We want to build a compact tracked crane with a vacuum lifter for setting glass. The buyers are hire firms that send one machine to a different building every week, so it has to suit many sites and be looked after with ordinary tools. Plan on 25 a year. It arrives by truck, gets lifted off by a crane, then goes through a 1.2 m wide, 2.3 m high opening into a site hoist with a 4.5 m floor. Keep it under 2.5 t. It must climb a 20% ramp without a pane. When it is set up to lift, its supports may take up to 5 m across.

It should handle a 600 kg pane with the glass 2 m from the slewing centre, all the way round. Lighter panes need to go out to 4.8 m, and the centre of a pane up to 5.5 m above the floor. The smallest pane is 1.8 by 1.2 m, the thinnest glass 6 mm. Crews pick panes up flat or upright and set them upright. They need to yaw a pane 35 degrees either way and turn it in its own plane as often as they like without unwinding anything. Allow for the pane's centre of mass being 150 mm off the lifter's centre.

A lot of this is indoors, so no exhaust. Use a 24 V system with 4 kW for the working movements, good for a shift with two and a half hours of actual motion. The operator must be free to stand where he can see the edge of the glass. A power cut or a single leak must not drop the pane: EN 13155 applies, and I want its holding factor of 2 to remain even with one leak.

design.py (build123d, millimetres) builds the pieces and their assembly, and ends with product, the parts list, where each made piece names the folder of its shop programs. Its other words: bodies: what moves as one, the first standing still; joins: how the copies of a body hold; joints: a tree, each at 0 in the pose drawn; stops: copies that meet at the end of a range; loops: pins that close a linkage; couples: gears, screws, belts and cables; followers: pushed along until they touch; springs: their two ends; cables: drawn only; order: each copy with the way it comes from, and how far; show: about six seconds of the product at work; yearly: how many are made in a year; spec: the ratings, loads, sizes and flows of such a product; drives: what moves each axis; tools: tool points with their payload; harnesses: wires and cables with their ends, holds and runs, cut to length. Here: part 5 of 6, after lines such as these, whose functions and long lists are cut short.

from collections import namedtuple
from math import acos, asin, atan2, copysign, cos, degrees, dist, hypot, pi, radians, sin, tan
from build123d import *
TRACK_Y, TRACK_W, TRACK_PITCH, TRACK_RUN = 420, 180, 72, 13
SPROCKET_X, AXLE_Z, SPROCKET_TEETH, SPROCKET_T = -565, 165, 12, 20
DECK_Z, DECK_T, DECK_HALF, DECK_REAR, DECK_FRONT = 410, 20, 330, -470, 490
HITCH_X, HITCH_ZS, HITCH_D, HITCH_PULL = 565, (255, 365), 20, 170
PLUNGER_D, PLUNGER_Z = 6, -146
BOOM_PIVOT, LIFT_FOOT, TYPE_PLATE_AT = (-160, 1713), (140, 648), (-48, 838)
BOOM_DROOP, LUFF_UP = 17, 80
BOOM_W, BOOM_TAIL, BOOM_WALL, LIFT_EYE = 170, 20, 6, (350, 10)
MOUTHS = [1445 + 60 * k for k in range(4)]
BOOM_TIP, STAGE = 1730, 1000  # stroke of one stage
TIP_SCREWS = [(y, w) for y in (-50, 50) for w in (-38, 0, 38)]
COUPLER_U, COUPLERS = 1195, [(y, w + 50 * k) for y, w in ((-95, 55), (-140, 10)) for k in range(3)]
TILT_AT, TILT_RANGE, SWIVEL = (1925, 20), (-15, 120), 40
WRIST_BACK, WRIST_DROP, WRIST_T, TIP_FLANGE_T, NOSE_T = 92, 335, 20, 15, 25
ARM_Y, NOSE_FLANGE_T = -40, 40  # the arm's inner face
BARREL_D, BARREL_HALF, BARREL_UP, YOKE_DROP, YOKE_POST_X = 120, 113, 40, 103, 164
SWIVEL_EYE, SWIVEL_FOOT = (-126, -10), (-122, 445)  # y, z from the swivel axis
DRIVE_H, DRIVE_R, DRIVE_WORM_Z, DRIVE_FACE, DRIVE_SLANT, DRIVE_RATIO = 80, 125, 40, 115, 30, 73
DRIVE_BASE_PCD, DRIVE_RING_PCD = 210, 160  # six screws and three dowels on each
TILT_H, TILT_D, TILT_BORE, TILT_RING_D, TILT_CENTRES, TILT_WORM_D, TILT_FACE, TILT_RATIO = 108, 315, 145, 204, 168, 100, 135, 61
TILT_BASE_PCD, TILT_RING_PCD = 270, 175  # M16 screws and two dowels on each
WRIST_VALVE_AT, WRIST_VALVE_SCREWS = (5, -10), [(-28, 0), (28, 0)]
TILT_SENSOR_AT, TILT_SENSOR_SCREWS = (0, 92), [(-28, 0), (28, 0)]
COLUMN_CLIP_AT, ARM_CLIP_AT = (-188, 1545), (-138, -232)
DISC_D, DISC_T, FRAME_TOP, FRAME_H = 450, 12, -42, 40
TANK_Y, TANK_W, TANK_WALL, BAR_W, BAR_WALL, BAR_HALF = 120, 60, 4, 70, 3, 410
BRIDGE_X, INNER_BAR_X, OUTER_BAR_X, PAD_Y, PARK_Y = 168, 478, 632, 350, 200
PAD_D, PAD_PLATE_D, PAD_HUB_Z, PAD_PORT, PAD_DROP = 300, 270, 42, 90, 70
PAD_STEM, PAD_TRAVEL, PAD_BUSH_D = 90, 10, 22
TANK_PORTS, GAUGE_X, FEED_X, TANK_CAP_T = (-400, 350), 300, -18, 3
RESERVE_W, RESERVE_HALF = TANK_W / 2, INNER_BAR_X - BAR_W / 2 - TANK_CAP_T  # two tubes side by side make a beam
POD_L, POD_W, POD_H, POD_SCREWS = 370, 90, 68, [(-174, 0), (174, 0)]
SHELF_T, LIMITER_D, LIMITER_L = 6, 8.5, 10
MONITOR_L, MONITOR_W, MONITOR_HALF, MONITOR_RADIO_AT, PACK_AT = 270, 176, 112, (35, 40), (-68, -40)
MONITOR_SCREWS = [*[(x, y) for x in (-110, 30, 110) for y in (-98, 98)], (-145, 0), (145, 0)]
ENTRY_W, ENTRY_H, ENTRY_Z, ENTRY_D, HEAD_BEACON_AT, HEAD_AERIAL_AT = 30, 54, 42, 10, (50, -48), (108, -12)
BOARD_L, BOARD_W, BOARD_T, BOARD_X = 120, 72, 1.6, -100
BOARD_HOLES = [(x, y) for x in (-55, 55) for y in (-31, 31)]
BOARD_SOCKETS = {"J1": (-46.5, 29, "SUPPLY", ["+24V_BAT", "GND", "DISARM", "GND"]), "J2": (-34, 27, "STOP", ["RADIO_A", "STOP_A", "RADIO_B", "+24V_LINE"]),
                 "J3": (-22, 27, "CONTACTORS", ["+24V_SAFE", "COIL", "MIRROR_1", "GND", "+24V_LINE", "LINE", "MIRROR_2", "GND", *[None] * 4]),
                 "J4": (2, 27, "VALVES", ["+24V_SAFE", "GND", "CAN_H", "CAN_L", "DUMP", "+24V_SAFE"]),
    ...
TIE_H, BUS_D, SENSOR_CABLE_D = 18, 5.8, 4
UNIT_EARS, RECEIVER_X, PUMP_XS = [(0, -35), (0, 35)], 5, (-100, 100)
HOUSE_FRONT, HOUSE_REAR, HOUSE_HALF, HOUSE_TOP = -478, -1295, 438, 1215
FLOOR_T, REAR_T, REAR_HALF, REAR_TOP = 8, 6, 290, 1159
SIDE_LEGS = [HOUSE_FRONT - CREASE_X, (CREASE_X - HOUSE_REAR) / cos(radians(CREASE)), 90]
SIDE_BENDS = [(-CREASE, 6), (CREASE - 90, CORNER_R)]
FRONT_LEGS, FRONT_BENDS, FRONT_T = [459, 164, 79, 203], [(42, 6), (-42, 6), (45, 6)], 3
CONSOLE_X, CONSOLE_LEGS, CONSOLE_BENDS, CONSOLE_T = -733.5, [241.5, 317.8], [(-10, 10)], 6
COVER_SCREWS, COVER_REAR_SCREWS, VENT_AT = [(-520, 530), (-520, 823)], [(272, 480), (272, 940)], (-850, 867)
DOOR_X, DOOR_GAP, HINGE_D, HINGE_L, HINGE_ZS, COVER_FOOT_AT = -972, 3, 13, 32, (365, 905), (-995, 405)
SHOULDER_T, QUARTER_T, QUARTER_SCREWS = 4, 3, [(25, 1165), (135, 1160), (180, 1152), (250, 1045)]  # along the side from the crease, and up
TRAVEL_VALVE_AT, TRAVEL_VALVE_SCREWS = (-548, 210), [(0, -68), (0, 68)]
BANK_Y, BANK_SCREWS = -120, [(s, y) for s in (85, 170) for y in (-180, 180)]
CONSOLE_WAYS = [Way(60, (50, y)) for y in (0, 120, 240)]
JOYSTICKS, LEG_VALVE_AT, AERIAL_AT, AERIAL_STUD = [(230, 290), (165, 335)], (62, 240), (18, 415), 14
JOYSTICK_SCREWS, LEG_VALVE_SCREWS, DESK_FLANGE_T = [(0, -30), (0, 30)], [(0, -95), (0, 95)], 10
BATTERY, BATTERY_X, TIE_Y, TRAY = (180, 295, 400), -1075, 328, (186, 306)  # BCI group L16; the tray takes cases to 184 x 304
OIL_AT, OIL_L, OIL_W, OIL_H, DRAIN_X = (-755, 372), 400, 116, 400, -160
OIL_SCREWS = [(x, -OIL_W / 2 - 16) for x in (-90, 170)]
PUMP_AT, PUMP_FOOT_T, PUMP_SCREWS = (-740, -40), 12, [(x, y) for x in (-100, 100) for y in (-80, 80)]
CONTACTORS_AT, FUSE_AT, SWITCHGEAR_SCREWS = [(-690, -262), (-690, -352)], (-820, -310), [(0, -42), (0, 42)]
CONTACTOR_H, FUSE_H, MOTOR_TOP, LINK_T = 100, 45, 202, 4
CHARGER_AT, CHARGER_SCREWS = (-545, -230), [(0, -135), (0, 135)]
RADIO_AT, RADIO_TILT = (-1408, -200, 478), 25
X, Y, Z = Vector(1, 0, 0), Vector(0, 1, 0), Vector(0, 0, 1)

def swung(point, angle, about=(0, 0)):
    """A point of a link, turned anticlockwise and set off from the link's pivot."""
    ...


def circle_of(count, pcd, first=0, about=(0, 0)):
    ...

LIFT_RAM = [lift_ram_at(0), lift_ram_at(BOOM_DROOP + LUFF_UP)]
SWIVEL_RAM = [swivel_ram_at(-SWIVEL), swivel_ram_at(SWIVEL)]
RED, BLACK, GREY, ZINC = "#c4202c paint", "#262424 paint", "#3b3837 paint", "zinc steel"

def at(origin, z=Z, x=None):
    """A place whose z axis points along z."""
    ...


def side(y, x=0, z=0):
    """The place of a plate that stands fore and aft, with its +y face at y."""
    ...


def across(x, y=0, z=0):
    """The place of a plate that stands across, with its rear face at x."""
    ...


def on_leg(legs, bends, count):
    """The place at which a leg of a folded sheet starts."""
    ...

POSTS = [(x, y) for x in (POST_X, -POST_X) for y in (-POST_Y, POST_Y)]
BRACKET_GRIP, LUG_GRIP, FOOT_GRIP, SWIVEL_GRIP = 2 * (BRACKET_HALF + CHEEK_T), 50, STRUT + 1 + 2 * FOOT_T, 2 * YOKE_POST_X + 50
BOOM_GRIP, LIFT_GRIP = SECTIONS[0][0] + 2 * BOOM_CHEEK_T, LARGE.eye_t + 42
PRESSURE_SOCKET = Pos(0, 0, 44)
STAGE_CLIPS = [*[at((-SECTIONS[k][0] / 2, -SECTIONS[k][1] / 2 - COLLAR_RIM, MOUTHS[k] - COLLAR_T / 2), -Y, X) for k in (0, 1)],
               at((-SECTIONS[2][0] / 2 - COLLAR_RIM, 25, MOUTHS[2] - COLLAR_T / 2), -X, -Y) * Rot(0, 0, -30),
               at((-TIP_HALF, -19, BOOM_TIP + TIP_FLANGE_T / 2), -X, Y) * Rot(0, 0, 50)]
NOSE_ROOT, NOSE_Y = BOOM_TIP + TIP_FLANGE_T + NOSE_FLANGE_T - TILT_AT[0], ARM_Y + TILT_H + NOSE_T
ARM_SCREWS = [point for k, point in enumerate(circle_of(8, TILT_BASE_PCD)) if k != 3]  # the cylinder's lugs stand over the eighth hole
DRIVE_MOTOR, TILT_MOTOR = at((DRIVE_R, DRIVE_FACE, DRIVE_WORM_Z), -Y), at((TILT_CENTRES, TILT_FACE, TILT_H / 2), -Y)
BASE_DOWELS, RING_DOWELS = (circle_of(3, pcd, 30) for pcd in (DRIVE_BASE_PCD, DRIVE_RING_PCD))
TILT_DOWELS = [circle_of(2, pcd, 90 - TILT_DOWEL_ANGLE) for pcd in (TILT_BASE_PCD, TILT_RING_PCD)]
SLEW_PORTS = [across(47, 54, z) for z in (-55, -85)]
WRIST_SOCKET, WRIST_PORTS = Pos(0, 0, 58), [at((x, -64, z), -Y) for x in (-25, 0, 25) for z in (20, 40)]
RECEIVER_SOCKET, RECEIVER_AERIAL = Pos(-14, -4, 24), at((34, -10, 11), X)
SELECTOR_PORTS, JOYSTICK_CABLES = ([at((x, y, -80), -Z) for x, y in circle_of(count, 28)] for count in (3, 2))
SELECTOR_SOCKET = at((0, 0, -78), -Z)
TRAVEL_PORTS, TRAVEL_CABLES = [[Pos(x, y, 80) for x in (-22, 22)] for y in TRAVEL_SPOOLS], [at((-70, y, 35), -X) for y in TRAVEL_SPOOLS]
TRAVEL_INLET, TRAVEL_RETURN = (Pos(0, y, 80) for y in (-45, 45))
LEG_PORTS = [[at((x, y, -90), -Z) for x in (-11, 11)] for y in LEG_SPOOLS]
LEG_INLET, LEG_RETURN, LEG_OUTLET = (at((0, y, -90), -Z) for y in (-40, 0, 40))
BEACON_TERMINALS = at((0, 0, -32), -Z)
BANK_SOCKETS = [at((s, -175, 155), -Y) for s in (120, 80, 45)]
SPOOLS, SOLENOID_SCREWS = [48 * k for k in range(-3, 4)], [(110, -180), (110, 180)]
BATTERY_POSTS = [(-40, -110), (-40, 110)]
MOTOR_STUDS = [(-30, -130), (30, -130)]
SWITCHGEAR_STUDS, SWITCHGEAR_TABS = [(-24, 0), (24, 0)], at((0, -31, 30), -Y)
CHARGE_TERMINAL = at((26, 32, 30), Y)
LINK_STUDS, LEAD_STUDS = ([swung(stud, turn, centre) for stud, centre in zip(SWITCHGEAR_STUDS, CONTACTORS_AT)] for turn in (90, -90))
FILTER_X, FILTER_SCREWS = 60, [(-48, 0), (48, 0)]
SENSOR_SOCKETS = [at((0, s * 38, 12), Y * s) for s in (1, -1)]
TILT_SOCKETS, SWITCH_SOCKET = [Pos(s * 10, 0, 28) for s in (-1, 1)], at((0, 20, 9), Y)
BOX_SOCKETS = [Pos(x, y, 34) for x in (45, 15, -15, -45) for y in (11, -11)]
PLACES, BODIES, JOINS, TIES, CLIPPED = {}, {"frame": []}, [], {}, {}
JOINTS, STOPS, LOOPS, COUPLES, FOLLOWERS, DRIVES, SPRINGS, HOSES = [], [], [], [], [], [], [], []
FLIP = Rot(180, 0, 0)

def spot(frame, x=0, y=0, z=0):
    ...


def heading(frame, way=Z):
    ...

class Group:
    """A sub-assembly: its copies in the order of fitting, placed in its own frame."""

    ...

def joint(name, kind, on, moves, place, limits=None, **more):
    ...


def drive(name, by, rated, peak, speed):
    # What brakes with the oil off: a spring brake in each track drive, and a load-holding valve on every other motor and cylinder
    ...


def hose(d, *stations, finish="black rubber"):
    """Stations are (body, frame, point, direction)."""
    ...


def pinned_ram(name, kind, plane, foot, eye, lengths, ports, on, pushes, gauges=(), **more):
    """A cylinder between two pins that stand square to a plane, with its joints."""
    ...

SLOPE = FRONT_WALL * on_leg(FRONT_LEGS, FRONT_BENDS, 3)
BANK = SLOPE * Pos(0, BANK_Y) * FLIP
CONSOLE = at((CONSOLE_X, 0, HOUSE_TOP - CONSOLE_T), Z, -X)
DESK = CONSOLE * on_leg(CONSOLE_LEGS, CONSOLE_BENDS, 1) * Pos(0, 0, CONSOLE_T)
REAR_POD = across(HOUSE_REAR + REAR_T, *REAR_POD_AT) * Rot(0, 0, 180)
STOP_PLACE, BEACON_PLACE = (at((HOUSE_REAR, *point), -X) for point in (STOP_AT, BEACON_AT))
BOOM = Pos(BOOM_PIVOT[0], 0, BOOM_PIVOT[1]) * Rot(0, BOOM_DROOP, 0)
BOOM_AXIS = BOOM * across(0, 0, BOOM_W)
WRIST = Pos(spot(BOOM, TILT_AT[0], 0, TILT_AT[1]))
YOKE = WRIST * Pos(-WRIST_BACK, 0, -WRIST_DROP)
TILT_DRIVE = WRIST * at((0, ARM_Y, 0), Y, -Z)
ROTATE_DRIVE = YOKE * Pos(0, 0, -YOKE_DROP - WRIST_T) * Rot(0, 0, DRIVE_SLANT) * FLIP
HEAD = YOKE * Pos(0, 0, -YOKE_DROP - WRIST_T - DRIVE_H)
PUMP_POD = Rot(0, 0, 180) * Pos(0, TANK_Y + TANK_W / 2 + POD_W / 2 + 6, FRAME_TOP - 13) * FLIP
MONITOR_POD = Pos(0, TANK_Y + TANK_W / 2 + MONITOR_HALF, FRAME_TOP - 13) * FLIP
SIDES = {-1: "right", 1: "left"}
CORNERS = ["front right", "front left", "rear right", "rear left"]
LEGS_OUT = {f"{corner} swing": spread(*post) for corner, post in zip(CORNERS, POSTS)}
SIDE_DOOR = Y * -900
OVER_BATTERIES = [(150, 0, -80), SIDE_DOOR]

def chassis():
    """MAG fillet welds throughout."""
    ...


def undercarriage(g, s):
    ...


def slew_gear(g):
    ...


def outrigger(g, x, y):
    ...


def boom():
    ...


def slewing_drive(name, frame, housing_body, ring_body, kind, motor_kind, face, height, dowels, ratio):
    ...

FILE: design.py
def wrist():
    joint("tilt", "hinge", "stage 3", "arm", WRIST * side(0), TILT_RANGE)
    joint("swivel", "hinge", "arm", "yoke", YOKE * across(0), (-SWIVEL, SWIVEL))
    joint("rotate", "hinge", "yoke", "vacuum frame", HEAD)
    g, face, up = Group("wrist", YOKE, "arm"), side(ARM_Y - WRIST_T), Pos(WRIST_BACK, 0, WRIST_DROP)
    barrel = g.put("Swivel barrel", across(0, 0, BARREL_UP))
    seats = [Rot(0, 0, turn) * across(BARREL_HALF) for turn in (0, 180)]
    ends = [g.put("Barrel end", seat, weld=barrel) for seat in seats]
    ribs = [g.put("Arm rib", across(x, 0, BARREL_UP), Z, weld=barrel) for x in (-52, 15, 82)]
    plate = g.put("Arm plate", up * side(ARM_Y), weld=[barrel, *ribs])
    for x in (-LUG_GRIP / 2, LUG_GRIP / 2 - 12):
        g.put("Arm lug", across(x), -Y, weld=plate)
    for seat, end in zip(seats, ends):
        g.put("Small bush", seat, press=end)
    tilt = slewing_drive("tilt", TILT_DRIVE, "arm", "stage 3", "Tilt", "Orbital", TILT_MOTOR, TILT_H, TILT_DOWELS, TILT_RATIO)
    g.take(tilt, Y)
    for point in ARM_SCREWS:
        g.put("Arm screw", up * face * Pos(point), travel=50)
    nose = Group("nose", BOOM, "stage 3")
    nose.put("Nose plate", side(NOSE_Y, *TILT_AT), X, weld=nose.put("Nose flange", across(BOOM_TIP + TIP_FLANGE_T, 0, BOOM_W)))
    g.take(nose, Y)
    g.screws("Screw m16x50", up * at((0, NOSE_Y, 0), Y), circle_of(8, TILT_RING_PCD), "stage 3")
    g.clip("arm", "Bundle", up * face * Pos(ARM_CLIP_AT) * Rot(0, 0, 60))
    g.fixed("Tilt sensor", up * face * Pos(TILT_SENSOR_AT), TILT_SENSOR_SCREWS)
    g.put("Wrist valve", up * face * Pos(WRIST_VALVE_AT))
    g.screws("Screw m6x60", up * face * Pos(*WRIST_VALVE_AT, 48), WRIST_VALVE_SCREWS)

    yoke = Group("yoke", YOKE, "yoke")
    base = yoke.put("Yoke base", Pos(0, 0, -YOKE_DROP - WRIST_T))
    for s in SIDES:
        yoke.put("Yoke post", Pos(s * YOKE_POST_X, 0), weld=base)
        yoke.put("Yoke lever", across(s * (LUG_GRIP / 2 - 6) - 6), Z, weld=base)
    rotate = slewing_drive("rotate", ROTATE_DRIVE, "yoke", "vacuum frame", "Drive", "Rotate", DRIVE_MOTOR, DRIVE_H, (BASE_DOWELS, RING_DOWELS), -DRIVE_RATIO)
    yoke.take(rotate, -Z)
    yoke.screws("Screw m12x35", Pos(0, 0, -YOKE_DROP), circle_of(6, DRIVE_BASE_PCD, DRIVE_SLANT))
    g.take(yoke, -Z)
    g.put("Swivel pin", across(0), travel=SWIVEL_GRIP + 15, body="yoke")
    for turn in (0, 180):
        g.put("Pin washer", Rot(0, 0, turn) * across(SWIVEL_GRIP / 2), body="yoke")
        g.screws("Bolt m10x25", Rot(0, 0, turn) * across(SWIVEL_GRIP / 2 + 5), body="yoke")
    g.ram = pinned_ram("swivel", "Swivel", YOKE * across(0), SWIVEL_FOOT, SWIVEL_EYE, SWIVEL_RAM, -1, "arm", "yoke")
    g.take(g.ram, -Y)
    g.pin("Lug pin", at((0, *SWIVEL_FOOT), -X), LUG_GRIP)
    g.pin("Lug pin", across(0, *SWIVEL_EYE), LUG_GRIP, "yoke")
    g.motors = tilt.motor[0], rotate.motor[0]
    drive("tilt", tilt.motor, 6000, 6500, 8)
    g.ram.powers("swivel", (-SWIVEL, SWIVEL), 28000, 31000, 18)
    drive("rotate", rotate.motor, 1200, 1500, 9)  # 600 kg, 200 off centre
    return g


def electronics(g, pod, then=()):
    """A control board on its spacers, and a radio receiver."""
    for point in BOARD_HOLES:
        g.put("Board spacer", pod * Pos(BOARD_X, 0) * Pos(point), travel=20, then=then)
    g.put("Control board", pod * Pos(BOARD_X, 0, 8), travel=40, then=then)
    g.screws("Screw m3x6", pod * Pos(BOARD_X, 0, 8 + BOARD_T), BOARD_HOLES, then=then)
    eared_unit(g, "Radio receiver", pod * Pos(RECEIVER_X, 0), then)


def eared_unit(g, piece, place, then=()):
    g.put(piece, place, travel=60, then=then)
    g.screws("Screw m4x10", place * Pos(0, 0, 5), UNIT_EARS, then=then and [X * 30, *then])


def close_pod(g, name, pod, then=(), piece="Pod cover", screws=POD_SCREWS):
    lid = Group(f"{name} cover", g.frame * pod, g.body)
    cover = lid.put(piece)
    for point in screws:
        lid.put("Cover sleeve", Pos(point), -Z, 20, press=cover)
    if piece == "Monitor cover":
        lid.put("Monitor gasket", way=-Z, travel=20, glue=cover)
    g.take(lid, Vector(heading(pod)), 80, then)
    g.screws("Screw m6x16", pod * Pos(0, 0, LIMITER_L), screws, then=[Vector(heading(g.frame * pod)) * POD_H, *then])


# Four circuits, each a reserve tube with two pads that lie opposite each other: whichever is lost, the other six stay centred on the load.
# Working pads: place, the way their port points, the tube and port that feed them and the way that points, and the way of their hose.
RESERVES = [Pos(0, s * TANK_Y + k * RESERVE_W / 2) * Rot(0, 0, 90 + 90 * k) for s in SIDES for k in SIDES]
Pad = namedtuple("Pad", "x y turn beam port aim hose")
PADS = [Pad(-INNER_BAR_X, PAD_Y, 310, 0, 0, 90, (415, (-400, 0, -55), (-405, 110, -94))), Pad(INNER_BAR_X, -PAD_Y, 160, 0, 1, -90, (215, (325, -245, -72))),
        Pad(INNER_BAR_X, PAD_Y, 230, 1, 0, 90, (385, (400, 0, -55), (405, 110, -94))), Pad(-INNER_BAR_X, -PAD_Y, 20, 1, 1, -90, (245, (-325, -245, -72))),
        Pad(-INNER_BAR_X, 0, -20, 2, 0, -45, (240, (-310, 10, -70))), Pad(INNER_BAR_X, 0, 200, 2, 1, -120, (230, (300, -10, -70))),
        Pad(BRIDGE_X, 0, 30, 3, 0, 100, (305, (345, 215, -72))), Pad(-BRIDGE_X, 0, 150, 3, 1, 110, (295, (-350, 215, -72), (-310, 120, -108)))]
PARKED_PADS = [(-OUTER_BAR_X, 0, 150), (OUTER_BAR_X, -PARK_Y, 30), (OUTER_BAR_X, PARK_Y, 30)]


def suction_pad(g, name, stem):
    """stem: the face of the bar on which the guide bush bears; the pad is spun on from below."""
    pad = Group(name, g.frame * stem * Pos(0, 0, -PAD_DROP - PAD_HUB_Z), g.body)
    plate = pad.put("Pad plate")
    pad.put("Pad seal", way=-Z, overmould=plate)
    elbow = pad.put("Vacuum elbow", Pos(PAD_PORT, 0, 22))
    pad.put("Pad spring", Pos(0, 0, PAD_HUB_Z))
    g.take(pad, -Vector(heading(stem)), 200)
    return elbow


def vacuum_frame(crane):
    g, level = Group("vacuum frame", HEAD, "vacuum frame"), FRAME_TOP - FRAME_H / 2
    tubes, caps, bars = [], {s: [] for s in SIDES}, {}
    for k, place in enumerate(RESERVES):
        if k == 2:
            bars = {x: g.put("Pad bridge", side(0, x, level), Z, weld=tubes[1]) for x in (-BRIDGE_X, BRIDGE_X)}
            beside = list(bars.values())
        else:
            beside = tubes[-1:]
        reserve = Group(f"reserve {k + 1}", HEAD, g.body)
        tubes.append(reserve.put("Reserve beam", place * across(0, 0, level), weld=beside))
        for s in SIDES:
            caps[s].append(reserve.put("Reserve cap", at((s * RESERVE_HALF, place.position.Y, level), X * s), weld=tubes[k]))
        g.take(reserve, Z)
    for k, (s, tube) in enumerate(zip(SIDES, tubes[1:3]), 1):
        g.bridge(f"beam {k}", tube, (0, s * (TANK_Y - RESERVE_W / 2), FRAME_TOP - FRAME_H), -Z, Y)
    for s in SIDES:
        held = caps[s]
        for x in (s * INNER_BAR_X, s * OUTER_BAR_X):
            bar = bars[x] = g.put("Pad bar", side(0, x, level), Z, weld=held)
            for k in SIDES:
                g.put("Bar cap", at((x, k * BAR_HALF, level), Y * k), weld=bar)
            if held is caps[s]:
                held = [g.put("Bar link", across(s * (INNER_BAR_X + OUTER_BAR_X) / 2, k * TANK_Y, level), Z, weld=bar) for k in SIDES]
    g.put("Pump shelf", PUMP_POD * Pos(0, 0, -SHELF_T), weld=tubes[0])
    monitor = g.put("Monitor shelf", MONITOR_POD * Pos(0, 0, -SHELF_T), weld=tubes[3])
    g.put("Rotor disc", Pos(0, 0, -DISC_T), weld=g.put("Disc rim", Pos(0, 0, FRAME_TOP), weld=tubes))
    ports = [g.put("Vacuum elbow", Pos(spot(RESERVES[pad.beam], TANK_PORTS[pad.port], 0, FRAME_TOP)) * Rot(0, 0, pad.aim), travel=40) for pad in PADS]
    feeds = [g.put("Vacuum elbow", at(spot(place, FEED_X, 0, FRAME_TOP - FRAME_H), -Z, -Y), travel=40) for place in RESERVES]
    for place in RESERVES:
        g.put("Vacuum gauge", place * Pos(GAUGE_X, 0, FRAME_TOP), travel=40)
    stems = [Pos(pad.x, pad.y, FRAME_TOP) * Rot(0, 0, pad.turn) for pad in PADS]
    stems += [Pos(x, y, FRAME_TOP - FRAME_H) * Rot(0, 0, turn) * FLIP for x, y, turn in PARKED_PADS]
    for stem in stems:
        g.put("Pad bush", stem, glue=bars[round(stem.position.X)])  # retaining compound; the load bears on its flange
        g.put("Pad stem", stem * Pos(0, 0, PAD_STEM - PAD_DROP))
    for piece, ring, point in (("Alarm beacon", "Stop nut", HEAD_BEACON_AT), ("Head aerial", "Aerial nut", HEAD_AERIAL_AT)):
        g.put(piece, MONITOR_POD * Pos(*point, -SHELF_T) * FLIP)
        g.put(ring, MONITOR_POD * Pos(point))
    g.put("Cable entry", MONITOR_POD, glue=monitor)  # bedded in sealant
    electronics(g, MONITOR_POD * Pos(MONITOR_RADIO_AT))
    eared_unit(g, "Head battery", MONITOR_POD * Pos(PACK_AT) * Rot(0, 0, 180))
    for x in PUMP_XS:
        eared_unit(g, "Vacuum pump", PUMP_POD * Pos(x, 0) * Rot(0, 0, 180 * (x > 0)))
    crane.take(g, -Z)
    g.steps = crane.steps  # the rest is fitted on the machine
    g.screws("Screw m12x35", FLIP * Pos(0, 0, DISC_T), circle_of(6, DRIVE_RING_PCD, DRIVE_SLANT))
    elbows = [suction_pad(g, f"pad {k}", stem) for k, stem in enumerate(stems, 1)]
    wired = g.last()
    close_pod(g, "monitor", MONITOR_POD, piece="Monitor cover", screws=MONITOR_SCREWS)
    close_pod(g, "pump", PUMP_POD)
    return wired, feeds, list(zip(ports, elbows))

BATTERIES = [Pos(BATTERY_X + k * BATTERY[0] / 2, s * BATTERY[1] / 2, DECK_Z) * Rot(0, 0, 90 + 90 * k) for s in SIDES for k in SIDES]


def power_unit(g):
    for place in BATTERIES:
        g.put("Battery", place, travel=15, then=[Y * copysign(600, place.position.Y)])
    top = DECK_Z + BATTERY[2]
    for s in SIDES:
        g.put("Battery rod", Pos(BATTERY_X, s * TIE_Y, top + 52), travel=20)
    clamp = Group("battery clamp", Pos(BATTERY_X, 0, top))
    clamp.bridge("clamp", clamp.put("Battery clamp"), (0, 40, 8), Z, X)
    g.take(clamp, Z, 70)
    for s in SIDES:
        g.put("Battery nut", Pos(BATTERY_X, s * TIE_Y, top + 8), travel=60)
    contactors = [("Contactor", Pos(*centre, DECK_Z) * Rot(0, 0, 90), SWITCHGEAR_SCREWS) for centre in CONTACTORS_AT]
    for piece, place, screws in (("Charger", Pos(*CHARGER_AT, DECK_Z), CHARGER_SCREWS), *contactors, ("Main fuse", Pos(*FUSE_AT, DECK_Z), SWITCHGEAR_SCREWS)):
        g.put(piece, place, travel=30 if piece == "Contactor" else 10, then=[X * -50] * (piece == "Charger") + [SIDE_DOOR])
        g.screws("Screw m6x16", place * Pos(0, 0, 10), screws, then=[Z * 250, X * (-700 - place.position.X), SIDE_DOOR])
    link = Pos(0, 0, DECK_Z + CONTACTOR_H + 10)
    g.put("Contactor link", link, travel=30, then=[SIDE_DOOR])
    for x, y in LINK_STUDS:
        g.put("Stud nut", link * Pos(x, y, LINK_T), travel=30, then=[SIDE_DOOR])
    g.put("Motor pump", Pos(*PUMP_AT, DECK_Z), Y, 800)
    g.screws("Screw m8x20", Pos(*PUMP_AT, DECK_Z + PUMP_FOOT_T), PUMP_SCREWS, then=[Z * 250, SIDE_DOOR])
    g.put("Travel valve", Pos(*TRAVEL_VALVE_AT, DECK_Z), travel=10, then=[Y * 120, X * -100, Y * 500])
    g.screws("Screw m8x16", Pos(*TRAVEL_VALVE_AT, DECK_Z + 8), TRAVEL_VALVE_SCREWS, then=[Z * 200, X * -100, Y * 600])
    tank = Group("oil tank", Pos(*OIL_AT, DECK_Z))
    parts = [tank.put("Tank base")]
    for turn in (0, 180):
        parts.append(tank.put("Tank wall", Rot(0, 0, turn) * side(OIL_W / 2, -OIL_L / 2, 8), Z, 500, weld=list(parts)))
    tank.put("Tank lid", Pos(0, 0, OIL_H + 8), weld=parts[1:])
    tank.put("Oil filter", Pos(FILTER_X, 0, OIL_H + 16), travel=OIL_H)
    tank.screws("Screw m8x20", Pos(FILTER_X, 0, OIL_H + 26), FILTER_SCREWS)
    g.take(tank, Y)
    g.screws("Screw m8x16", tank.frame * Pos(0, 0, 8), OIL_SCREWS, then=[Z * 300, SIDE_DOOR])
    g.put("Drain cock", tank.frame * Pos(DRAIN_X, 0) * FLIP, travel=30)
    g.put("Valve bank", BANK)
    g.screws("Screw m8x16", BANK * FLIP * Pos(0, 0, FRONT_T), BANK_SCREWS, then=[(-30, 0, -220), SIDE_DOOR])
    g.put("Valve solenoids", BANK)
    g.screws("Screw m6x16", BANK * Pos(0, 0, 128), SOLENOID_SCREWS)
    for piece, centre, screws in (("Selector valve", JOYSTICKS[0], JOYSTICK_SCREWS), ("Travel joystick", JOYSTICKS[1], JOYSTICK_SCREWS),
                                  ("Leg valve", LEG_VALVE_AT, LEG_VALVE_SCREWS)):
        g.put(piece, DESK * Pos(centre))
        g.screws("Screw m6x16", DESK * Pos(*centre, DESK_FLANGE_T), screws)
    g.put("Aerial", DESK * Pos(AERIAL_AT))
    g.put("Aerial nut", DESK * Pos(*AERIAL_AT, -CONSOLE_T) * FLIP, travel=260, then=[SIDE_DOOR])
    for piece, place in (("Stop button", STOP_PLACE), ("Alarm beacon", BEACON_PLACE)):
        g.put(piece, place)
        g.put("Stop nut", place * FLIP * Pos(0, 0, REAR_T), travel=80, then=[(170, 0, -200), SIDE_DOOR])
    electronics(g, REAR_POD, OVER_BATTERIES)


def close_side(g, s):
    """The bolted corner cover, the door that hangs on it, and the quarter above."""
    # Where a leg that is set stands in its swing, the two hinge pins are pushed up and the door comes straight off
    hand, out = SIDES[s], Y * s
    hinges = [at((DOOR_X, s * (HOUSE_HALF + 2 + HINGE_D / 2), z), out, X * -s) for z in HINGE_ZS]
    corner, door = Group(f"{hand} corner"), Group(f"{hand} door")
    cover, leaf = corner.put(f"Cover {hand}", at((HOUSE_FRONT, s * HOUSE_HALF, 0), out, -X)), door.put("Door", side(s * (HOUSE_HALF + 1) + 1))
    corner.put("Cover foot", at((0, 0, DECK_Z + 4), Z * s), -out, 40, then=[X * 300], weld=cover)
    for place in hinges:
        corner.put("Hinge socket", place * Pos(0, -HINGE_L) * Rot(0, 45 - 45 * s, 0), out, weld=cover)
    knuckles = [door.put("Hinge socket", place * Rot(0, 45 + 45 * s, 0), out, weld=leaf) for place in hinges]
    g.take(corner, out, 300)
    for y, z in COVER_REAR_SCREWS:
        g.screws("Button m6x8", at((HOUSE_REAR - 2, s * y, z), -X))
    g.screws("Screw m8x16", at((COVER_FOOT_AT[0], s * COVER_FOOT_AT[1], DECK_Z - FLOOR_T), -Z))
    g.take(door, X, 8, [out * 25])
    for place, knuckle in zip(hinges, knuckles):
        g.put("Hinge pin", Pos(place.position), travel=55, rests=knuckle)
    flank = at((HOUSE_FRONT, s * HOUSE_HALF, 0), out, -X)
    g.put(f"Shoulder {hand}", flank, travel=300)
    g.screws("Button m6x12", flank * on_leg(SIDE_LEGS, SIDE_BENDS, 1) * Pos(0, 0, QUARTER_T), [(along, s * z) for along, z in QUARTER_SCREWS])
    for x, z in COVER_SCREWS:
        g.screws("Button m8x10", at((x, s * (HOUSE_HALF + 2), z), out))


CRANE = chassis()
slew_gear(CRANE)
for sign in SIDES:
    undercarriage(CRANE, sign)
power_unit(CRANE)
CARRIER_WIRED = CRANE.last()
for lead_stud in LEAD_STUDS:  # these clamp the lugs of the two leads
    CRANE.put("Stud nut", Pos(*lead_stud, DECK_Z + CONTACTOR_H + 10 + LINK_T), travel=30, then=[SIDE_DOOR])
LIFT = pinned_ram("lift", "Lift", side(0), LIFT_FOOT, swung(LIFT_EYE, -BOOM_DROOP, BOOM_PIVOT), LIFT_RAM, -1, "column", "boom",
                  ("Pressure sensor", "Pressure sensor"), after=LEGS_OUT)
CRANE.take(LIFT, Z)
CRANE.capped_pin("Lift pin", side(0, *LIFT_FOOT) * Rot(0, 0, 180), LIFT_GRIP, "column", [(-50, -30, 0), Z * 60, Y * -600])
LIFT.powers("luff", (0, BOOM_DROOP + LUFF_UP), 120000, 133000, 25)
JIB = boom()
CRANE.take(JIB, Z)
CRANE.capped_pin("Boom pin", BOOM * side(0), BOOM_GRIP, "boom")
CRANE.capped_pin("Boom pin", BOOM * side(0, *LIFT_EYE), BOOM_GRIP, "boom")
BOOM_WIRED = CRANE.last()
LEG_RAMS = [outrigger(CRANE, *post) for post in POSTS]
LEGS_WIRED = CRANE.last()
HAND = wrist()
CRANE.take(HAND, Vector(heading(BOOM, X)))
for tip_screw in TIP_SCREWS:
    CRANE.screws("Screw m16x50", BOOM_AXIS * Pos(0, 0, BOOM_TIP) * FLIP, [tip_screw], "stage 3", [Y * copysign(300, tip_screw[0])])
CRANE.clip("stage 3", "Bundle", BOOM_AXIS * STAGE_CLIPS[3], "stage 3")
HEAD_WIRED, FEEDS, PAD_ELBOWS = vacuum_frame(CRANE)
close_pod(CRANE, "controller", REAR_POD, OVER_BATTERIES)
for sign in SIDES:
    close_side(CRANE, sign)
HITCH = Group("hitch pin", Pos(HITCH_X, 0, HITCH_ZS[1] + 15) * Rot(0, 0, -70), "hitch pin")
HITCH_PIN = HITCH.put("Lock pin")
HITCH.put("Lock handle", across(0, 0, 11), weld=HITCH_PIN)
HITCH.put("Ball plunger", across(HITCH_D / 2, 0, PLUNGER_Z), travel=20, press=HITCH_PIN)
CRANE.take(HITCH, Z, 200)
joint("hitch pin", "slide", "frame", "hitch pin", HITCH.frame, (0, HITCH_PULL), comes_out=True)
STOPS.append({"joint": "hitch pin", "at": 0, "between": [HITCH_PIN, "Hitch lug-2"]})
RADIO_PLACE = at(RADIO_AT, -Y) * Rot(0, 0, RADIO_TILT)
CRANE.unit(-X, 300, ("Radio case", RADIO_PLACE), ("Radio guard", RADIO_PLACE))
CRANE.steps.append({"put": [CRANE.copy("Radio strap", side(RADIO_AT[1]))], "in_place": "tied"})
JOINS.extend(["Radio strap-1", other, "tie"] for other in ("Radio hook-1", "Radio guard-1"))


# ---------------------------------------------------------------- hydraulic hoses
def led(d, *stretches, finish="black rubber"):
    """A hose led smoothly through points; each stretch is a body and the points that it carries."""
    stations = [(body, Vector(*point)) for body, *points in stretches for point in points]
    ways = [(b - a).normalized() for (_, a), (_, b) in zip(stations, stations[1:])]
    hose(d, *[(body, Location(), point, before + after) for (body, point), before, after in zip(stations, ways[:1] + ways, ways + ways[-1:])], finish=finish)


def leaving(port, straight=40):
    return [spot(port), spot(port, z=straight)]


def entering(port, straight=40):
    return leaving(port, straight)[::-1]


def through(clip, way=1):
    """The straight of a hose in its clip."""
    return [spot(CLIPPED[clip][1], way * x) for x in (-12, 0, 12)]


def from_bank(section, s):
    """One of a valve section's two lines, down through the console."""
    y = SPOOLS[section]
    x, middle = min((way.at for way in CONSOLE_WAYS), key=lambda point: abs(point[1] + BANK_Y - y))
    hole = CONSOLE * Pos(x + 7 * s, middle + (y - BANK_Y - middle) / 4)
    return [*leaving(BANK * across(226, y, 60 + 25 * s), 20), spot(hole, z=55 + 15 * s), spot(hole, z=15), spot(hole, z=-50)]


def beside_barrel(ram, s):
    return [spot(ram.valve, x, y * s, z) for x, y, z in ((950, 25, 30), (150, 25, 20), (48, 42, 18), (28, 28, 18))]


# Oil, 12 l/min at 170 bar: tank > filter > pump > selector > either the valve bank, or the leg valve and on to the travel valve.
# Each of the three valves has its own relief and its own line back to the filter; the pump's main relief stands behind them.
# The bank's sections work the slew motor, the lift cylinder, the three telescope cylinders and the wrist's valve block; the last is spare and plugged.
# These hoses are bought made up. The slack that they have for swinging the legs is not drawn
# Sleeved bundle from the valve bank, up the column, over the pivot and along the boom.
# Between the clips on the housing and the column it hangs free above the guard ring: 1280 long, where either end of the slew takes 1100
led(42, ("frame", (-650, 60, 900), (-590, 20, 815), *through("wall"), (-335, -25, 808), (-210, -115, 835)),
    ("column", (-115, -270, 850), (-65, -340, 975), (-105, -250, 1150), (-195, -120, 1330), *through("column"), (-242, -92, 1655)),
    ("boom", (-240, -100, 1800), (-178, -104, 1872), (-80, -108, 1835), spot(BOOM, 200, -102, 122), *through("cheek middle"), spot(BOOM, 600, -100, 122),
     *through("cheek tip"), spot(BOOM, 1000, -108, 122), spot(BOOM, 1250, -110, 118)))
# The six couplings pass on the pairs for the second and third telescope cylinders and for the wrist
for coupler_y, coupler_w in COUPLERS:
    led(13, ("boom", spot(BOOM, 1240, -110, 118), *[spot(BOOM_AXIS, coupler_y, w, COUPLER_U + u) for w, u in (
        (-48, 125), ((coupler_w - 48) / 2, 165 + coupler_w / 4), (coupler_w, 115), (coupler_w, 62))]))
    led(13, ("boom", (850, -150, 1500), spot(BOOM_AXIS, coupler_y, 0.8 * coupler_w, COUPLER_U - 115), spot(BOOM_AXIS, coupler_y, coupler_w, COUPLER_U - 64)),
        finish=ZINC)
# One loop pays out between the clips of each two sections: 1420, 1300 and 2190 long, where the clips draw 1060, 1065 and 1135 apart;
# drawn right out, none bends on less than 180, over four diameters.
# The third leans on the mast, and a fourth of 1000 follows the tilt. Each is drawn stiff on its sections
led(42, ("boom", (868, -150, 1525), (825, -160, 1395), (915, -185, 1260), (1085, -210, 1305), (1200, -165, 1325), *through("boom"),
         (1180, 180, 1295), (1170, 250, 1195), (1200, 215, 1085)),
    ("stage 1", (1300, -110, 970), (1370, -200, 1015), (1400, -220, 1130), (1345, -175, 1260), *through("stage 1"), (1250, 125, 1315), (1155, 325, 1280), (1180, 335, 1165)),
    ("stage 2", (1360, 70, 1095), (1385, -40, 1170), (1355, -92, 1320), *through("stage 2", -1), (1520, -55, 1560), (1495, -55, 1695), (1400, -95, 1710),
     (1340, -155, 1540), (1375, -235, 1295), (1390, -275, 1085)),
    ("stage 3", (1270, -290, 920), (1205, -400, 985), (1330, -370, 1200), (1385, -270, 1345), (1455, -135, 1385), *through("stage 3", -1), (1515, -135, 1175), (1400, -215, 980)),
    ("arm", (1315, -225, 835), (1370, -205, 755), (1470, -150, 795), *through("arm"), (1526, -90, 990)))
# Wrist: supply from the bundle to its valve block, and the sleeved return line
led(20, ("arm", (1526, -90, 985), (1530, -165, 1150), (1590, -218, 1255), (1670, -175, 1245), (1692, -120, 1181)))
led(22, ("arm", (1692, -120, 1137), (1735, -170, 1190), (1830, -165, 1218), (1892, -150, 1178), (1865, -90, 1085), (1825, 20, 955),
         (1720, 80, 935), (1560, 80, 950), (1490, 65, 1045), (1495, -45, 1060), (1526, -90, 985)))
led(12, ("arm", (1800, -168, 1215), (1845, -160, 1260), (1885, -152, 1238), (1890, -150, 1182)))  # the motors' drain line
# Lift and telescope cylinders
for sign in SIDES:
    led(14, ("column", (-238, -82, 1580 + 8 * sign), (-290, -35, 1570 + 8 * sign), (-285, 40, 1530 + 8 * sign), *[spot(CLIPPED["lift"][1], x, 7 * sign) for x in (15, 0, -15)],
             (-150, 88, 1612 + 8 * sign), (-30, 96, 1625 + 8 * sign), (60, 60 - 8 * sign, 1520)),
        ("lift barrel", *[(x, y * sign, z) for x, y, z in ((92, -8, 1330), (92, -30, 1180), (82, -38, 850), (125, -95, 755))],
         spot(LIFT.valve, 28, 75 * sign, 8), spot(LIFT.valve, 28, 28 * sign, 18)))
    for reach_ram, crossing in zip(JIB.rams[1:], (((-25, -126, 1528), (50, -150, 1535), (160, -150, 1500), (220, -70, 1460), (215, 85, 1430)),
                                                  ((-88, -20, 1570), (-85, -90, 1588), (-20, -122, 1588), (90, -135, 1580), (150, -135, 1490)))):
        led(10, (reach_ram.body, *[spot(BOOM_AXIS, y, w, u + 6 * sign) for y, w, u in crossing], *beside_barrel(reach_ram, sign)))
led(14, ("boom", spot(BOOM, 150, -102, 126), spot(BOOM, 230, -90, 300), spot(BOOM, 330, -70, 400), spot(JIB.rams[0].valve, 28, -28, 18)))
led(14, ("boom", (-240, -100, 1790), (-235, 0, 1800), (-150, 105, 1790), spot(BOOM, 200, 95, 104), through("far cheek", -1)[0]))
led(28, ("boom", *through("far cheek", -1), spot(BOOM, 430, 96, 50), (330, 110, 1390), (420, 110, 1335), (485, 125, 1420), spot(BOOM, 630, 195, 20)))
led(14, ("boom", spot(BOOM, 630, 195, 20), spot(BOOM, 560, 205, 260), spot(BOOM, 400, 110, 405), spot(JIB.rams[0].valve, 28, 28, 18)))
# Pilot and load-sensing jumpers of the valve bank
led(18, ("frame", *[spot(BANK, s, 144, n) for s, n in ((255, 165), (300, 140), (292, 55), (226, 35))]))
led(16, ("frame", *[spot(BANK, *point) for point in ((180, 194, 90), (150, 228, 80), (80, 228, 55), (45, 194, 20))]))
# Rope loops by which the frame is steadied; their knots are left out
for loop in (((632, -70), (630, -185), (675, -275), (728, -240), (708, -145), (650, -72)), ((-640, -65), (-675, -165), (-720, -175), (-730, -90), (-660, -50))):
    led(8, ("vacuum frame", *[spot(HEAD, x, BAR_HALF + 7.5, z) for x, z in loop]))
led(8, ("vacuum frame", *[spot(HEAD, x - OUTER_BAR_X - BAR_W / 2, PARK_Y, z) for x, z in ((-4, -55), (-40, -35), (-85, -70), (-55, -100), (-4, -70))]))
# Carrier: pump, tank, valves, outriggers, slew and track motors
FILTER_Z = DECK_Z + OIL_H + 52
SELECTOR, JOYSTICK = ([DESK * Pos(centre) * port for port in ports] for centre, ports in zip(JOYSTICKS, (SELECTOR_PORTS, JOYSTICK_CABLES)))
LEG_VALVE, TRAVEL_VALVE = DESK * Pos(LEG_VALVE_AT), Pos(*TRAVEL_VALVE_AT, DECK_Z)
led(24, ("frame", (-711, 322, FILTER_Z), (-715, 250, 830), (-718, 185, 700), (-718, 185, 583)))
led(16, ("frame", (-762, 185, 583), (-765, 170, 850), (-950, -100, 950), (-1170, -270, 980), *entering(SELECTOR[0])))
led(16, ("frame", *leaving(SELECTOR[2]), (-1120, -210, 1000), (-900, 20, 1000), (-765, 180, 1040), spot(SLOPE, 135, 200, 40), spot(SLOPE, 135, 185, -45),
         spot(BANK, 135, -194, 60)))
led(16, ("frame", *leaving(SELECTOR[1]), (-1090, -250, 1020), *entering(LEG_VALVE * LEG_INLET)))
led(16, ("frame", *leaving(LEG_VALVE * LEG_OUTLET), (-950, -220, 980), (-680, 110, 800), *entering(TRAVEL_VALVE * TRAVEL_INLET, 90)))
led(16, ("frame", *leaving(LEG_VALVE * LEG_RETURN), (-1000, -170, 950), (-850, 100, 920), (-690, 250, 900), (-679, 322, FILTER_Z)))
led(16, ("frame", *leaving(TRAVEL_VALVE * TRAVEL_RETURN, 90), (-620, 235, 800), (-675, 270, 855), (-679, 322, FILTER_Z)))
for stick_end, spool_end in zip(JOYSTICK, TRAVEL_CABLES):  # push-pull cables
    led(8, ("frame", *leaving(stick_end), (-1000, -200, 950), (-740, 60 + spool_end.position.Y, 760), (-680, 170 + spool_end.position.Y, 530), *entering(TRAVEL_VALVE * spool_end, 20)))
led(18, ("frame", (-679, 322, FILTER_Z), (-675, 250, 930), spot(SLOPE, 100, 200, 40), spot(SLOPE, 100, 185, -35), spot(BANK, 95, -194, 45)))
for line_number, sign in enumerate(SIDES):
    apart = 6 * sign
    for bank_section in range(1, 6):
        led(10, ("frame", *from_bank(bank_section, sign), (-690, 50 - 6 * bank_section, 980 + apart), (-650, 60, 900)))
    led(10, ("frame", *from_bank(0, sign), (-640, 100 + apart, 900), (-562 + apart, 85, 450), (-562 + apart, 85, 385),
             *[(x, y, z + apart) for x, y, z in ((-556, 135, 314), (-555, 178, 312), (-500, 192, 318), (-380, 181, 320), (-230, 181, 320), (-40, 245, 290))],
             *entering(PLACES["Slew motor"][0] * SLEW_PORTS[line_number], 25)))
    for (post_x, post_y), leg_ram, leg_ports in zip(POSTS, LEG_RAMS, LEG_PORTS):
        k, front = copysign(1, post_y), post_x > 0
        run = [(-800, 25, 900), (-590, 35, 640 - 20 * front), (-478, 36, 608 - 16 * front),
               *([(-330, 60, 550), (-205, 145, 465), (-100, 235, 428), (100, 255, 432), (185, 300, 520), (175, 300, 740)] if front else [(-330, 110, 690), (-200, 160, 740)])]
        led(10, ("frame", *leaving(LEG_VALVE * leg_ports[line_number]), *[(x, y * k + apart, z) for x, y, z in run]),
            (leg_ram.body, spot(leg_ram.valve, -10, 48 * sign, 35), spot(leg_ram.valve, 28, 28 * sign, 18)))
    for k, track_ports in zip(SIDES, TRAVEL_PORTS):
        led(10, ("frame", *leaving(TRAVEL_VALVE * track_ports[line_number]), (-570 + apart, 125 + 15 * k, 590),
                 (-578 + apart, 48 + 10 * k, 450), (-578 + apart, 48 + 10 * k, 385), (-573, 130 * k, 308 + apart), (-573, 180 * k, 305 + apart),
                 (SPROCKET_X + 15 * sign, 200 * k, 240), (SPROCKET_X + 22 * sign, (TRACK_Y - 185) * k, AXLE_Z)))


# ---------------------------------------------------------------- wiring
# Traction, 24 V, 110 A mean and 200 A for a minute: four 6.4 V batteries in series > isolator > slow 160 A fuse > line contactor > pump contactor > motor pump.
# Charging, 40 A: charger > 50 A fuse in the same box.
# Control, 24 V, 3.5 A: 7.5 A fuse > carrier board J1. J5: the selector's position switch. J8: beacon and sounder.
# The stop has two channels of contacts, which no processor can bridge. The receiver's relays (J7) open at the transmitter's stop and on loss of signal.
#   A: first relay > stop button (J2) > the supervisor's relay > +24V_SAFE: pump contactor (J3), dump valve and every valve solenoid (J4).
#   B: second relay > stop button > +24V_LINE: line contactor (J3). Either alone stops the crane; the load-holding valves and track brakes then hold.
#   The supervisor, a second processor, works out limiter and interlock for itself, watches the first one, and opens both channels.
#   It reads each contactor's mirror contact and each channel back, and bars the start when one has stuck.
# CAN with 24 V runs on from the valve bank to the two input boxes under the deck and the slew sensor, up the hollow column to the third box,
#   and to the boom sensor, the tilt sensor and the wrist valve. Tilt less boom angle ends the wrist's range.
# Load limiter: two pressure sensors on the cylinder's side of the lift cylinder's holding valve give the boom's moment at all times.
# Outrigger interlock: each leg reports its bolt in the spread hole, its extension right out and oil pressure under its piston. Unless all twelve
#   are there and the deck is level, the bank may only stow the boom; with the selector at carrier, the pump runs only
#   while the boom is on its rest and the lifter reports empty pads.
# Vacuum frame, 24 V, 3 A, from its own pack as it turns without end: head board J1; J5 and J6, each on its own fuse, work a pump and read its
#   vacuum switches in series; J7: radio, by which low vacuum, a low pack or silence also bars lifting. A stop leaves the vacuum on.
#   Each of the four release valves has its own wire and transistor. Their supply is dead until the transmitter's two release keys close this
#   receiver's relays, which the board reads back: no one fault of a wire, transistor, relay or processor vents a pad.
# A beacon is kept quiet by its board, so it sounds from its own cell when the pack, a fuse or the processor fails.
#   Only switching off disarms it: a contact of the isolator, or of the head pack's switch, then joins DISARM to GND.
# The two boards are alike; the sockets that a place doesn't need stay empty.
HARNESSES = []
COLOURS = {"+24V_BAT": "red", "+24V": "red", "+24V_A": "red", "+24V_B": "red", "+24V_SAFE": "orange", "+24V_LINE": "orange", "STOP_A": "orange",
           "RADIO_A": "brown", "RADIO_B": "brown", "GND": "black", "CAN_H": "yellow", "CAN_L": "green", "COIL": "blue", "LINE": "blue", "DUMP": "violet", "DISARM": "grey"}
BUS, M12_CAN = ["+24V_SAFE", "CAN_H", "GND", "CAN_L"], (2, 3, 4, 5)  # M8 pins 1 to 4; CiA 303-1 pins for V+, 0 V, CAN_H and CAN_L


def place_of(copy):
    piece, _, number = copy.rpartition("-")
    return PLACES[piece][int(number) - 1]


def socket(copy, by, mouth, **more):
    place = place_of(copy) * mouth
    return {"on": copy, "by": by, "at": spot(place), "out": heading(place), "row": heading(place, X), **more}


def lug(copy, stud, z, way):
    return {"on": copy, "by": "ring M8", "at": spot(place_of(copy), *stud, z), "out": list(way), "row": [0, 0, 1]}


def post(number, pole, way, stacked=0):
    return lug(f"Battery-{number}", BATTERY_POSTS[pole == "-"], BATTERY[2] + 14 + stacked, way)


def tie(name, d):
    if name not in TIES:
        clip, loop = CLIPPED[name]
        return {"by": clip, "at": spot(loop), "along": heading(loop, X)}
    return {"tie": TIES[name], "at": spot(place_of(TIES[name]), 0, TIE_H + d / 2 + 0.3), "along": heading(place_of(TIES[name]), X)}


def breakout(point, way, frame=Location()):
    return {"at": spot(frame, *point), "along": heading(frame, way)}


def wire(net, a, b, amps):
    light = net.startswith(("CAN", "VAC", "VENT", "MIRROR", "DISARM"))
    return [net, a, b, f"{0.5 if light or amps <= 0.5 else 0.75} mm2 flex {COLOURS.get(net, 'white')}", 0.2 if light else amps]


def pin_to_pin(ref, far, amps, pins=range(1, 9)):
    """One wire from each used pin of a board's socket to the far end's pins in turn."""
    return [wire(net, f"{ref}.{own}", f"{far}.{pin}", amps) for own, (net, pin) in enumerate(zip(BOARD_SOCKETS[ref][3], pins), 1) if net]


def board_ends(number, *refs):
    return {ref: {"board": f"Control board-{number}", "ref": ref, "keyed": "numbered sleeve"} for ref in refs}


def harness(name, after, ends, runs, holds=None, **contents):
    HARNESSES.append({"name": name, "after": after, "ends": ends, "holds": holds or {}, "runs": runs, **contents})


def line(name, after, a, b, via, holds=None, **cable):
    harness(name, after, {"a": a, "b": b}, [["a", *via, "b"]], holds, cables=[{"from": "a", "to": "b", **cable}])


def bus_line(name, after, a, b, via):
    holds = {stop: tie(stop, BUS_D) for stop in via if isinstance(stop, str)}
    line(name, after, a, b, via, holds, kind="4x0.5 twisted-pair robot cable", d=BUS_D,
         cores=[[net, str(pin), str(pin), COLOURS[net], 1 if pin < 3 else 0.1] for pin, net in enumerate(BUS, 1)])


def heavy_lead(name, net, a, b, *via):
    harness(name, CARRIER_WIRED, {"a": a, "b": b}, [["a", *via, "b"]], wires=[[net, "a.1", "b.1", f"70 mm2 flex {'black' if net == 'GND' else 'red'}", 110]])


FUSE_TOP, CONTACTOR_TOP = FUSE_H + 10, CONTACTOR_H + 10
heavy_lead("Battery link 1", "+6V", post(4, "+", -X), post(3, "-", X), 250, [BATTERY_X, 258, 850])
heavy_lead("Battery link 2", "+12V", post(3, "+", -X), post(1, "-", -X), 135, [-1260, 0, 832])
heavy_lead("Battery link 3", "+18V", post(1, "+", X), post(2, "-", -X), 250, [BATTERY_X, -258, 850])
heavy_lead("Battery plus", "+24V_RAW", post(2, "+", X), lug("Main fuse-1", SWITCHGEAR_STUDS[0], FUSE_TOP, Y), 525, [-860, -60, 770], [-850, -190, 530])
heavy_lead("Fuse link", "+24V_FUSED", lug("Main fuse-1", SWITCHGEAR_STUDS[1], FUSE_TOP, -Y), lug("Contactor-2", SWITCHGEAR_STUDS[0], CONTACTOR_TOP, -X),
           160, [-775, -380, 497])
heavy_lead("Motor plus", "MOTOR", lug("Contactor-1", SWITCHGEAR_STUDS[1], CONTACTOR_TOP, X), lug("Motor pump-1", MOTOR_STUDS[1], MOTOR_TOP, X),
           210, [-620, -190, 570])
heavy_lead("Motor minus", "GND", lug("Motor pump-1", MOTOR_STUDS[0], MOTOR_TOP, Y), post(4, "-", X), 410, [-790, -30, 670], [-850, 35, 800])
harness("Charger", CARRIER_WIRED,
        {"unit": socket("Charger-1", "lead", at((0, 120, 140), Y), pitch=12), "plus": socket("Main fuse-1", "ferrule", CHARGE_TERMINAL),
         "minus": lug("Motor pump-1", MOTOR_STUDS[0], MOTOR_TOP + 5, -Y)},
        [["unit", 255, [-570, -50, 600], "fork"], ["fork", 385, [-690, -245, 620], [-785, -235, 490], "plus"], ["fork", 260, [-740, -250, 650], "minus"]],
        {"fork": breakout((-630, -150, 690), -Y)},
        wires=[["+24V_CHARGE", "unit.1", "plus.1", "10 mm2 flex red", 40], ["GND", "unit.2", "minus.1", "10 mm2 flex black", 40]])

harness("Control", CARRIER_WIRED,
        {**board_ends(1, "J1", "J2", "J3", "J4", "J5", "J8"), "stop": socket("Stop button-1", "screw", at((0, 0, -40), -Z), pitch=5),
         **{end: socket(unit, "spade 6.3", SWITCHGEAR_TABS, pitch=11) for end, unit in (("fuse", "Main fuse-1"), ("coil", "Contactor-1"), ("line", "Contactor-2"))},
         "earth": post(4, "-", Y, 5), "bank": socket("Valve solenoids-1", "M12 5", BANK_SOCKETS[0]),
         "dump": socket("Valve solenoids-1", "M8 3", BANK_SOCKETS[2], keyed="three pins"), "mode": socket("Selector valve-1", "M8 3", SELECTOR_SOCKET),
         "beacon": socket("Alarm beacon-1", "screw", BEACON_TERMINALS, pitch=5)},
        [["J1", 130, "pod"], ["J2", 115, "pod"], ["J3", 100, "pod"], ["J4", 80, "pod"], ["J5", 60, "pod"], ["J8", 28, "pod"],
         {"via": ["rear", 380, [-1170, 130, 930], [-1185, 195, 1070], "beacon"], "cover": "sleeve"},
         {"via": ["rear", 475, [-1165, -100, 890], [-1170, -270, 950], "mode"], "cover": "sleeve"},
         {"via": ["pod", 100, spot(REAR_POD, -3, 42, 38), "wall", 80, "rear"], "cover": "braid"},
         {"via": ["rear", 440, [-1160, -60, 920], [-1180, -190, 1080], "stop"], "cover": "sleeve"},
         {"via": ["rear", 150, "clamp", 85, "front"], "cover": "braid"}, ["front", 150, [-940, 95, 850], "earth"],
         {"via": ["front", 395, [-930, 100, 1050], "console", 295, spot(SLOPE, 120, 172, 0), "valves"], "cover": "sleeve"},
         ["valves", 95, "bank"], ["valves", 125, "dump"],
         {"via": ["front", 710, [-875, -110, 820], [-875, -230, 520], "floor", 70, "gear"], "cover": "sleeve"},
         ["gear", 75, "fuse"], {"via": ["gear", 190, "contactors"], "cover": "sleeve"},
         {"via": ["contactors", 140, [-612, -385, 440], "line"], "cover": "sleeve"},
         {"via": ["contactors", 270, [-600, -390, 465], [-602, -295, 460], "coil"], "cover": "sleeve"}],
        {"pod": breakout((-35, 12, 48), X, REAR_POD), "wall": tie("wall", 13), "rear": breakout((-1215, 40, 872), X), "clamp": tie("clamp", 10),
         "front": breakout((-1000, 40, 870), X), "console": tie("console", 8), "floor": tie("floor", 8), "gear": breakout((-862, -405, 438), X),
         "contactors": tie("contactors", 7), "valves": breakout((115, -265, 90), Z, BANK)},
        wires=[["+24V_BAT", "fuse.1", "J1.1", "0.75 mm2 flex red", 3.5], ["GND", "earth.1", "J1.2", "0.75 mm2 flex black", 3.5],
               wire("DISARM", "fuse.2", "J1.3", 0.1), wire("GND", "fuse.3", "J1.4", 0.1),
               *[wire(net, f"J3.{k + 1}", f"{'line' if k > 3 else 'coil'}.{k % 4 + 1}", 0.5) for k, net in enumerate(BOARD_SOCKETS["J3"][3]) if net],
               *pin_to_pin("J2", "stop", 2.5), *pin_to_pin("J4", "bank", 2, M12_CAN), *pin_to_pin("J8", "beacon", 0.1),
               ["DUMP", "J4.5", "dump.3", "0.5 mm2 flex violet", 0.5], ["+24V_SAFE", "J4.6", "dump.1", "0.5 mm2 flex orange", 0.5],
               ["VAC_A", "J5.4", "mode.1", "0.5 mm2 flex white", 0.1], ["GND", "J5.5", "mode.3", "0.5 mm2 flex black", 0.1]])
for board_number, wired in enumerate((CARRIER_WIRED, HEAD_WIRED), 1):
    harness(f"Receiver {board_number}", wired, {**board_ends(board_number, "J7"), "radio": socket(f"Radio receiver-{board_number}", "Micro-Fit 2x5", RECEIVER_SOCKET)},
            [["J7", 60, "radio"]], wires=pin_to_pin("J7", "radio", 2.5))
line("Aerial", CARRIER_WIRED, socket("Radio receiver-1", "SMA", RECEIVER_AERIAL), socket("Aerial-1", "lead", at((0, 0, -AERIAL_STUD), -Z)),
     [230, spot(REAR_POD, 70, 15, 22), spot(REAR_POD, 35, 28, 32), spot(REAR_POD, 17, 48, 30), "aerial", 630, [-1150, -280, 950], [-985, -400, 1100]],
     {"aerial": tie("aerial", 2.8)}, kind="coax RG174", d=2.8, amps=0.01)


def box_socket(number, k):
    """The first two sockets of an input box are the bus."""
    return socket(f"Input box-{number}", "M8 4" if k < 2 else "M8 3", BOX_SOCKETS[k], keyed="numbered sleeve")


def sensor_cable(a, b, signal):
    return {"from": a, "to": b, "kind": "3x0.25 PUR robot cable", "d": SENSOR_CABLE_D,
            "cores": [["+24V_SAFE", "1", "1", "brown", 0.02], ["GND", "3", "3", "blue", 0.02], [signal, "4", "4", "black", 0.02]]}


bus_line("Frame bus", CARRIER_WIRED, socket("Valve solenoids-1", "M8 4", BANK_SOCKETS[1]), box_socket(2, 1),
         [770, spot(BANK, 80, -290, 130), spot(SLOPE, 115, 228, 0), [-620, 180, 900], "front wall", 550, [-530, 60, 410], [-505, 55, 275]])
bus_line("Deck bus", CARRIER_WIRED, box_socket(2, 0), box_socket(1, 0),
         [305, [-430, 90, 180], "rear member", 350, "case", 350, "front member", 325, [450, 90, 180]])
bus_line("Slew bus", CARRIER_WIRED, box_socket(1, 1), socket("Slew sensor-1", "M8 4", SENSOR_SOCKETS[1]),
         [290, [425, 50, 180], "slew member", 375, [160, 85, 135], [45, 125, 170]])
bus_line("Column bus", BOOM_WIRED, socket("Slew sensor-1", "M8 4", SENSOR_SOCKETS[0]), box_socket(3, 1),
         [1695, [0, -95, 150], [0, -45, 118], [0, 0, 170], [0, 0, 450], [0, 0, 720], [-80, 0, 1100], [-140, 0, 1460], [-197, 0, 1515], "column", 495,
          [-245, 70, 1650], [-200, 150, 1500], [-140, 165, 1400]])
bus_line("Pivot bus", BOOM_WIRED, box_socket(3, 0), socket("Boom sensor-1", "M8 4", SENSOR_SOCKETS[0]),
         [240, [-115, 160, 1420], "column head", 470, [-230, 110, 1720], [-170, 130, 1850]])
harness("Lift pressure", BOOM_WIRED,
        {"a": box_socket(3, 6), "b": box_socket(3, 7),
         **{end: socket(sensor, "M8 3", PRESSURE_SOCKET, keyed="numbered sleeve") for end, sensor in zip(("bore", "rod"), LIFT.sensors)}},
        [["bore", 540, [222, 30, 940], [120, 115, 900], [20, 100, 810], "column foot"],
         ["rod", 560, [248, -15, 915], [248, 25, 935], [130, 110, 915], [20, 100, 815], "column foot"],
         ["column foot", 245, "column waist"],
         ["column waist", 210, [-105, 150, 1235], "a"], ["column waist", 210, [-125, 150, 1235], "b"]],
        {name: tie(name, 7) for name in ("column foot", "column waist")},
        cables=[sensor_cable("bore", "a", "LIFT_BORE"), sensor_cable("rod", "b", "LIFT_ROD")])

def leg_wiring(corner, post, ram, lock_sensor):
    """One loom crosses the fold and the swing on the leg's inner side; the bolt's sensor is wired under the deck."""
    (sx, sy), front = (copysign(1, v) for v in post), post[0] > 0
    a, b, c = (box_socket(2 - front, k) for k in {(1, -1): (5, 7, 6), (1, 1): (3, 4, 2), (-1, -1): (4, 6, 7), (-1, 1): (2, 5, 3)}[sx, sy])
    upper, middle, lower, saddle, cheek, heel, deck = ties = [f"{corner} {name}" for name in ("leg 1", "leg 2", "leg 3", "saddle", "cheek", "heel", "deck")]
    signal = corner.upper().replace(" ", "_")

    def here(x, y, z):
        return [sx * x, sy * y, z]

    harness(f"{corner.capitalize()} leg", LEGS_WIRED,
            {"out": socket(ram.out_sensor, "M8 3", SWITCH_SOCKET), "load": socket(ram.sensors[0], "M8 3", PRESSURE_SOCKET), "a": a, "b": b},
            [["out", 90, upper, 250, here(358, 172, 1160), middle, 260, lower, 420 if front else 410, here(350, 160, 745), here(300, 115, 690), here(355, 115, 610), heel],
             ["load", 435, here(250, 160, 1010), saddle, 140, cheek, 125, heel],
             [heel, *((300, here(470, 130, 470)) if front else (340, here(435, 135, 450), here(430, 100, 490))), deck, 230, here(395, 6, 420), here(395, 6, 370), "fork"],
             *[["fork", 190, [end["at"][0], end["at"][1], 260], name] for name, end in (("a", a), ("b", b))]],
            {**{name: tie(name, 7 if name in (cheek, heel, deck) else SENSOR_CABLE_D) for name in ties}, "fork": breakout(here(395, 12, 265), -Z)},
            cables=[sensor_cable("out", "a", f"{signal}_OUT"), sensor_cable("load", "b", f"{signal}_LOAD")])
    way = here(425, 280, 362) if front else here(505, 225, 365)
    harness(f"{corner.capitalize()} bolt", CARRIER_WIRED, {"bolt": socket(lock_sensor, "M8 3", SWITCH_SOCKET, keyed="numbered sleeve"), "c": c},
            [["bolt", 370 if sy > 0 else 345, way, here(425, 185, 350), here(425, 145, 348), here(450, 70, 285), "c"]],
            cables=[sensor_cable("bolt", "c", f"{signal}_BOLT")])


for leg_parts in zip(CORNERS, POSTS, LEG_RAMS, CRANE.lock_sensors):
    leg_wiring(*leg_parts)
TELESCOPE_COILS = [step for k in range(3) for step in (1220, *[spot(BOOM_AXIS, y, w, MOUTHS[k] + u) for y, w, u in ((130, -190, -20), (110, -420, 0), (-110, -440, 30), (-140, -200, 50))],
                                                       f"collar {k + 1}")]
DRIP_LOOP = [[1010, -85, 1440], [1040, -90, 1335], [1110, -100, 1272], [1175, -105, 1310]]
bus_line("Boom bus", HEAD_WIRED, socket("Boom sensor-1", "M8 4", SENSOR_SOCKETS[1]), socket("Tilt sensor-1", "M8 4", TILT_SOCKETS[0]),
         [310, spot(BOOM, 20, -145, 130), spot(BOOM, 70, -110, 55), "cheek root", 330, spot(BOOM, 345, -85, 56), "cheek 1", 250, "cheek 2", 315, "boom side", 605, *DRIP_LOOP, "collar 0",
          *TELESCOPE_COILS, 820, [1420, 70, 1250], [1450, 0, 1190], [1470, -150, 1260], [1580, -190, 1345], [1660, -175, 1300]])
bus_line("Wrist bus", HEAD_WIRED, socket("Tilt sensor-1", "M8 4", TILT_SOCKETS[1]), socket("Wrist valve-1", "M8 4", WRIST_SOCKET), [400, [1715, -160, 1300], [1790, -170, 1240], [1745, -195, 1170]])

harness("Head supply", HEAD_WIRED, {**board_ends(2, "J1"), "pack": socket("Head battery-1", "lead", at((-56, -18, 30), -X), pitch=4)},
        [["pack", 185, spot(HEAD * MONITOR_POD, 5, -5, 32), spot(HEAD * MONITOR_POD, -40, 10, 42), spot(HEAD * MONITOR_POD, -95, 45, 48), "J1"]], wires=pin_to_pin("J1", "pack", 3))
harness("Head alarm", HEAD_WIRED, {**board_ends(2, "J8"), "beacon": socket("Alarm beacon-2", "screw", BEACON_TERMINALS, pitch=5)},
        [["J8", 180, spot(HEAD * MONITOR_POD, -24, 45, 58), spot(HEAD * MONITOR_POD, 30, -25, 54), "beacon"]], wires=pin_to_pin("J8", "beacon", 0.1))
line("Head aerial", HEAD_WIRED, socket("Radio receiver-2", "SMA", RECEIVER_AERIAL), socket("Head aerial-1", "lead", at((0, 0, -AERIAL_STUD), -Z)),
     [130, spot(HEAD * MONITOR_POD, 118, 30, 30), spot(HEAD * MONITOR_POD, 113, 8, 52)], kind="coax RG174", d=2.8, amps=0.01)
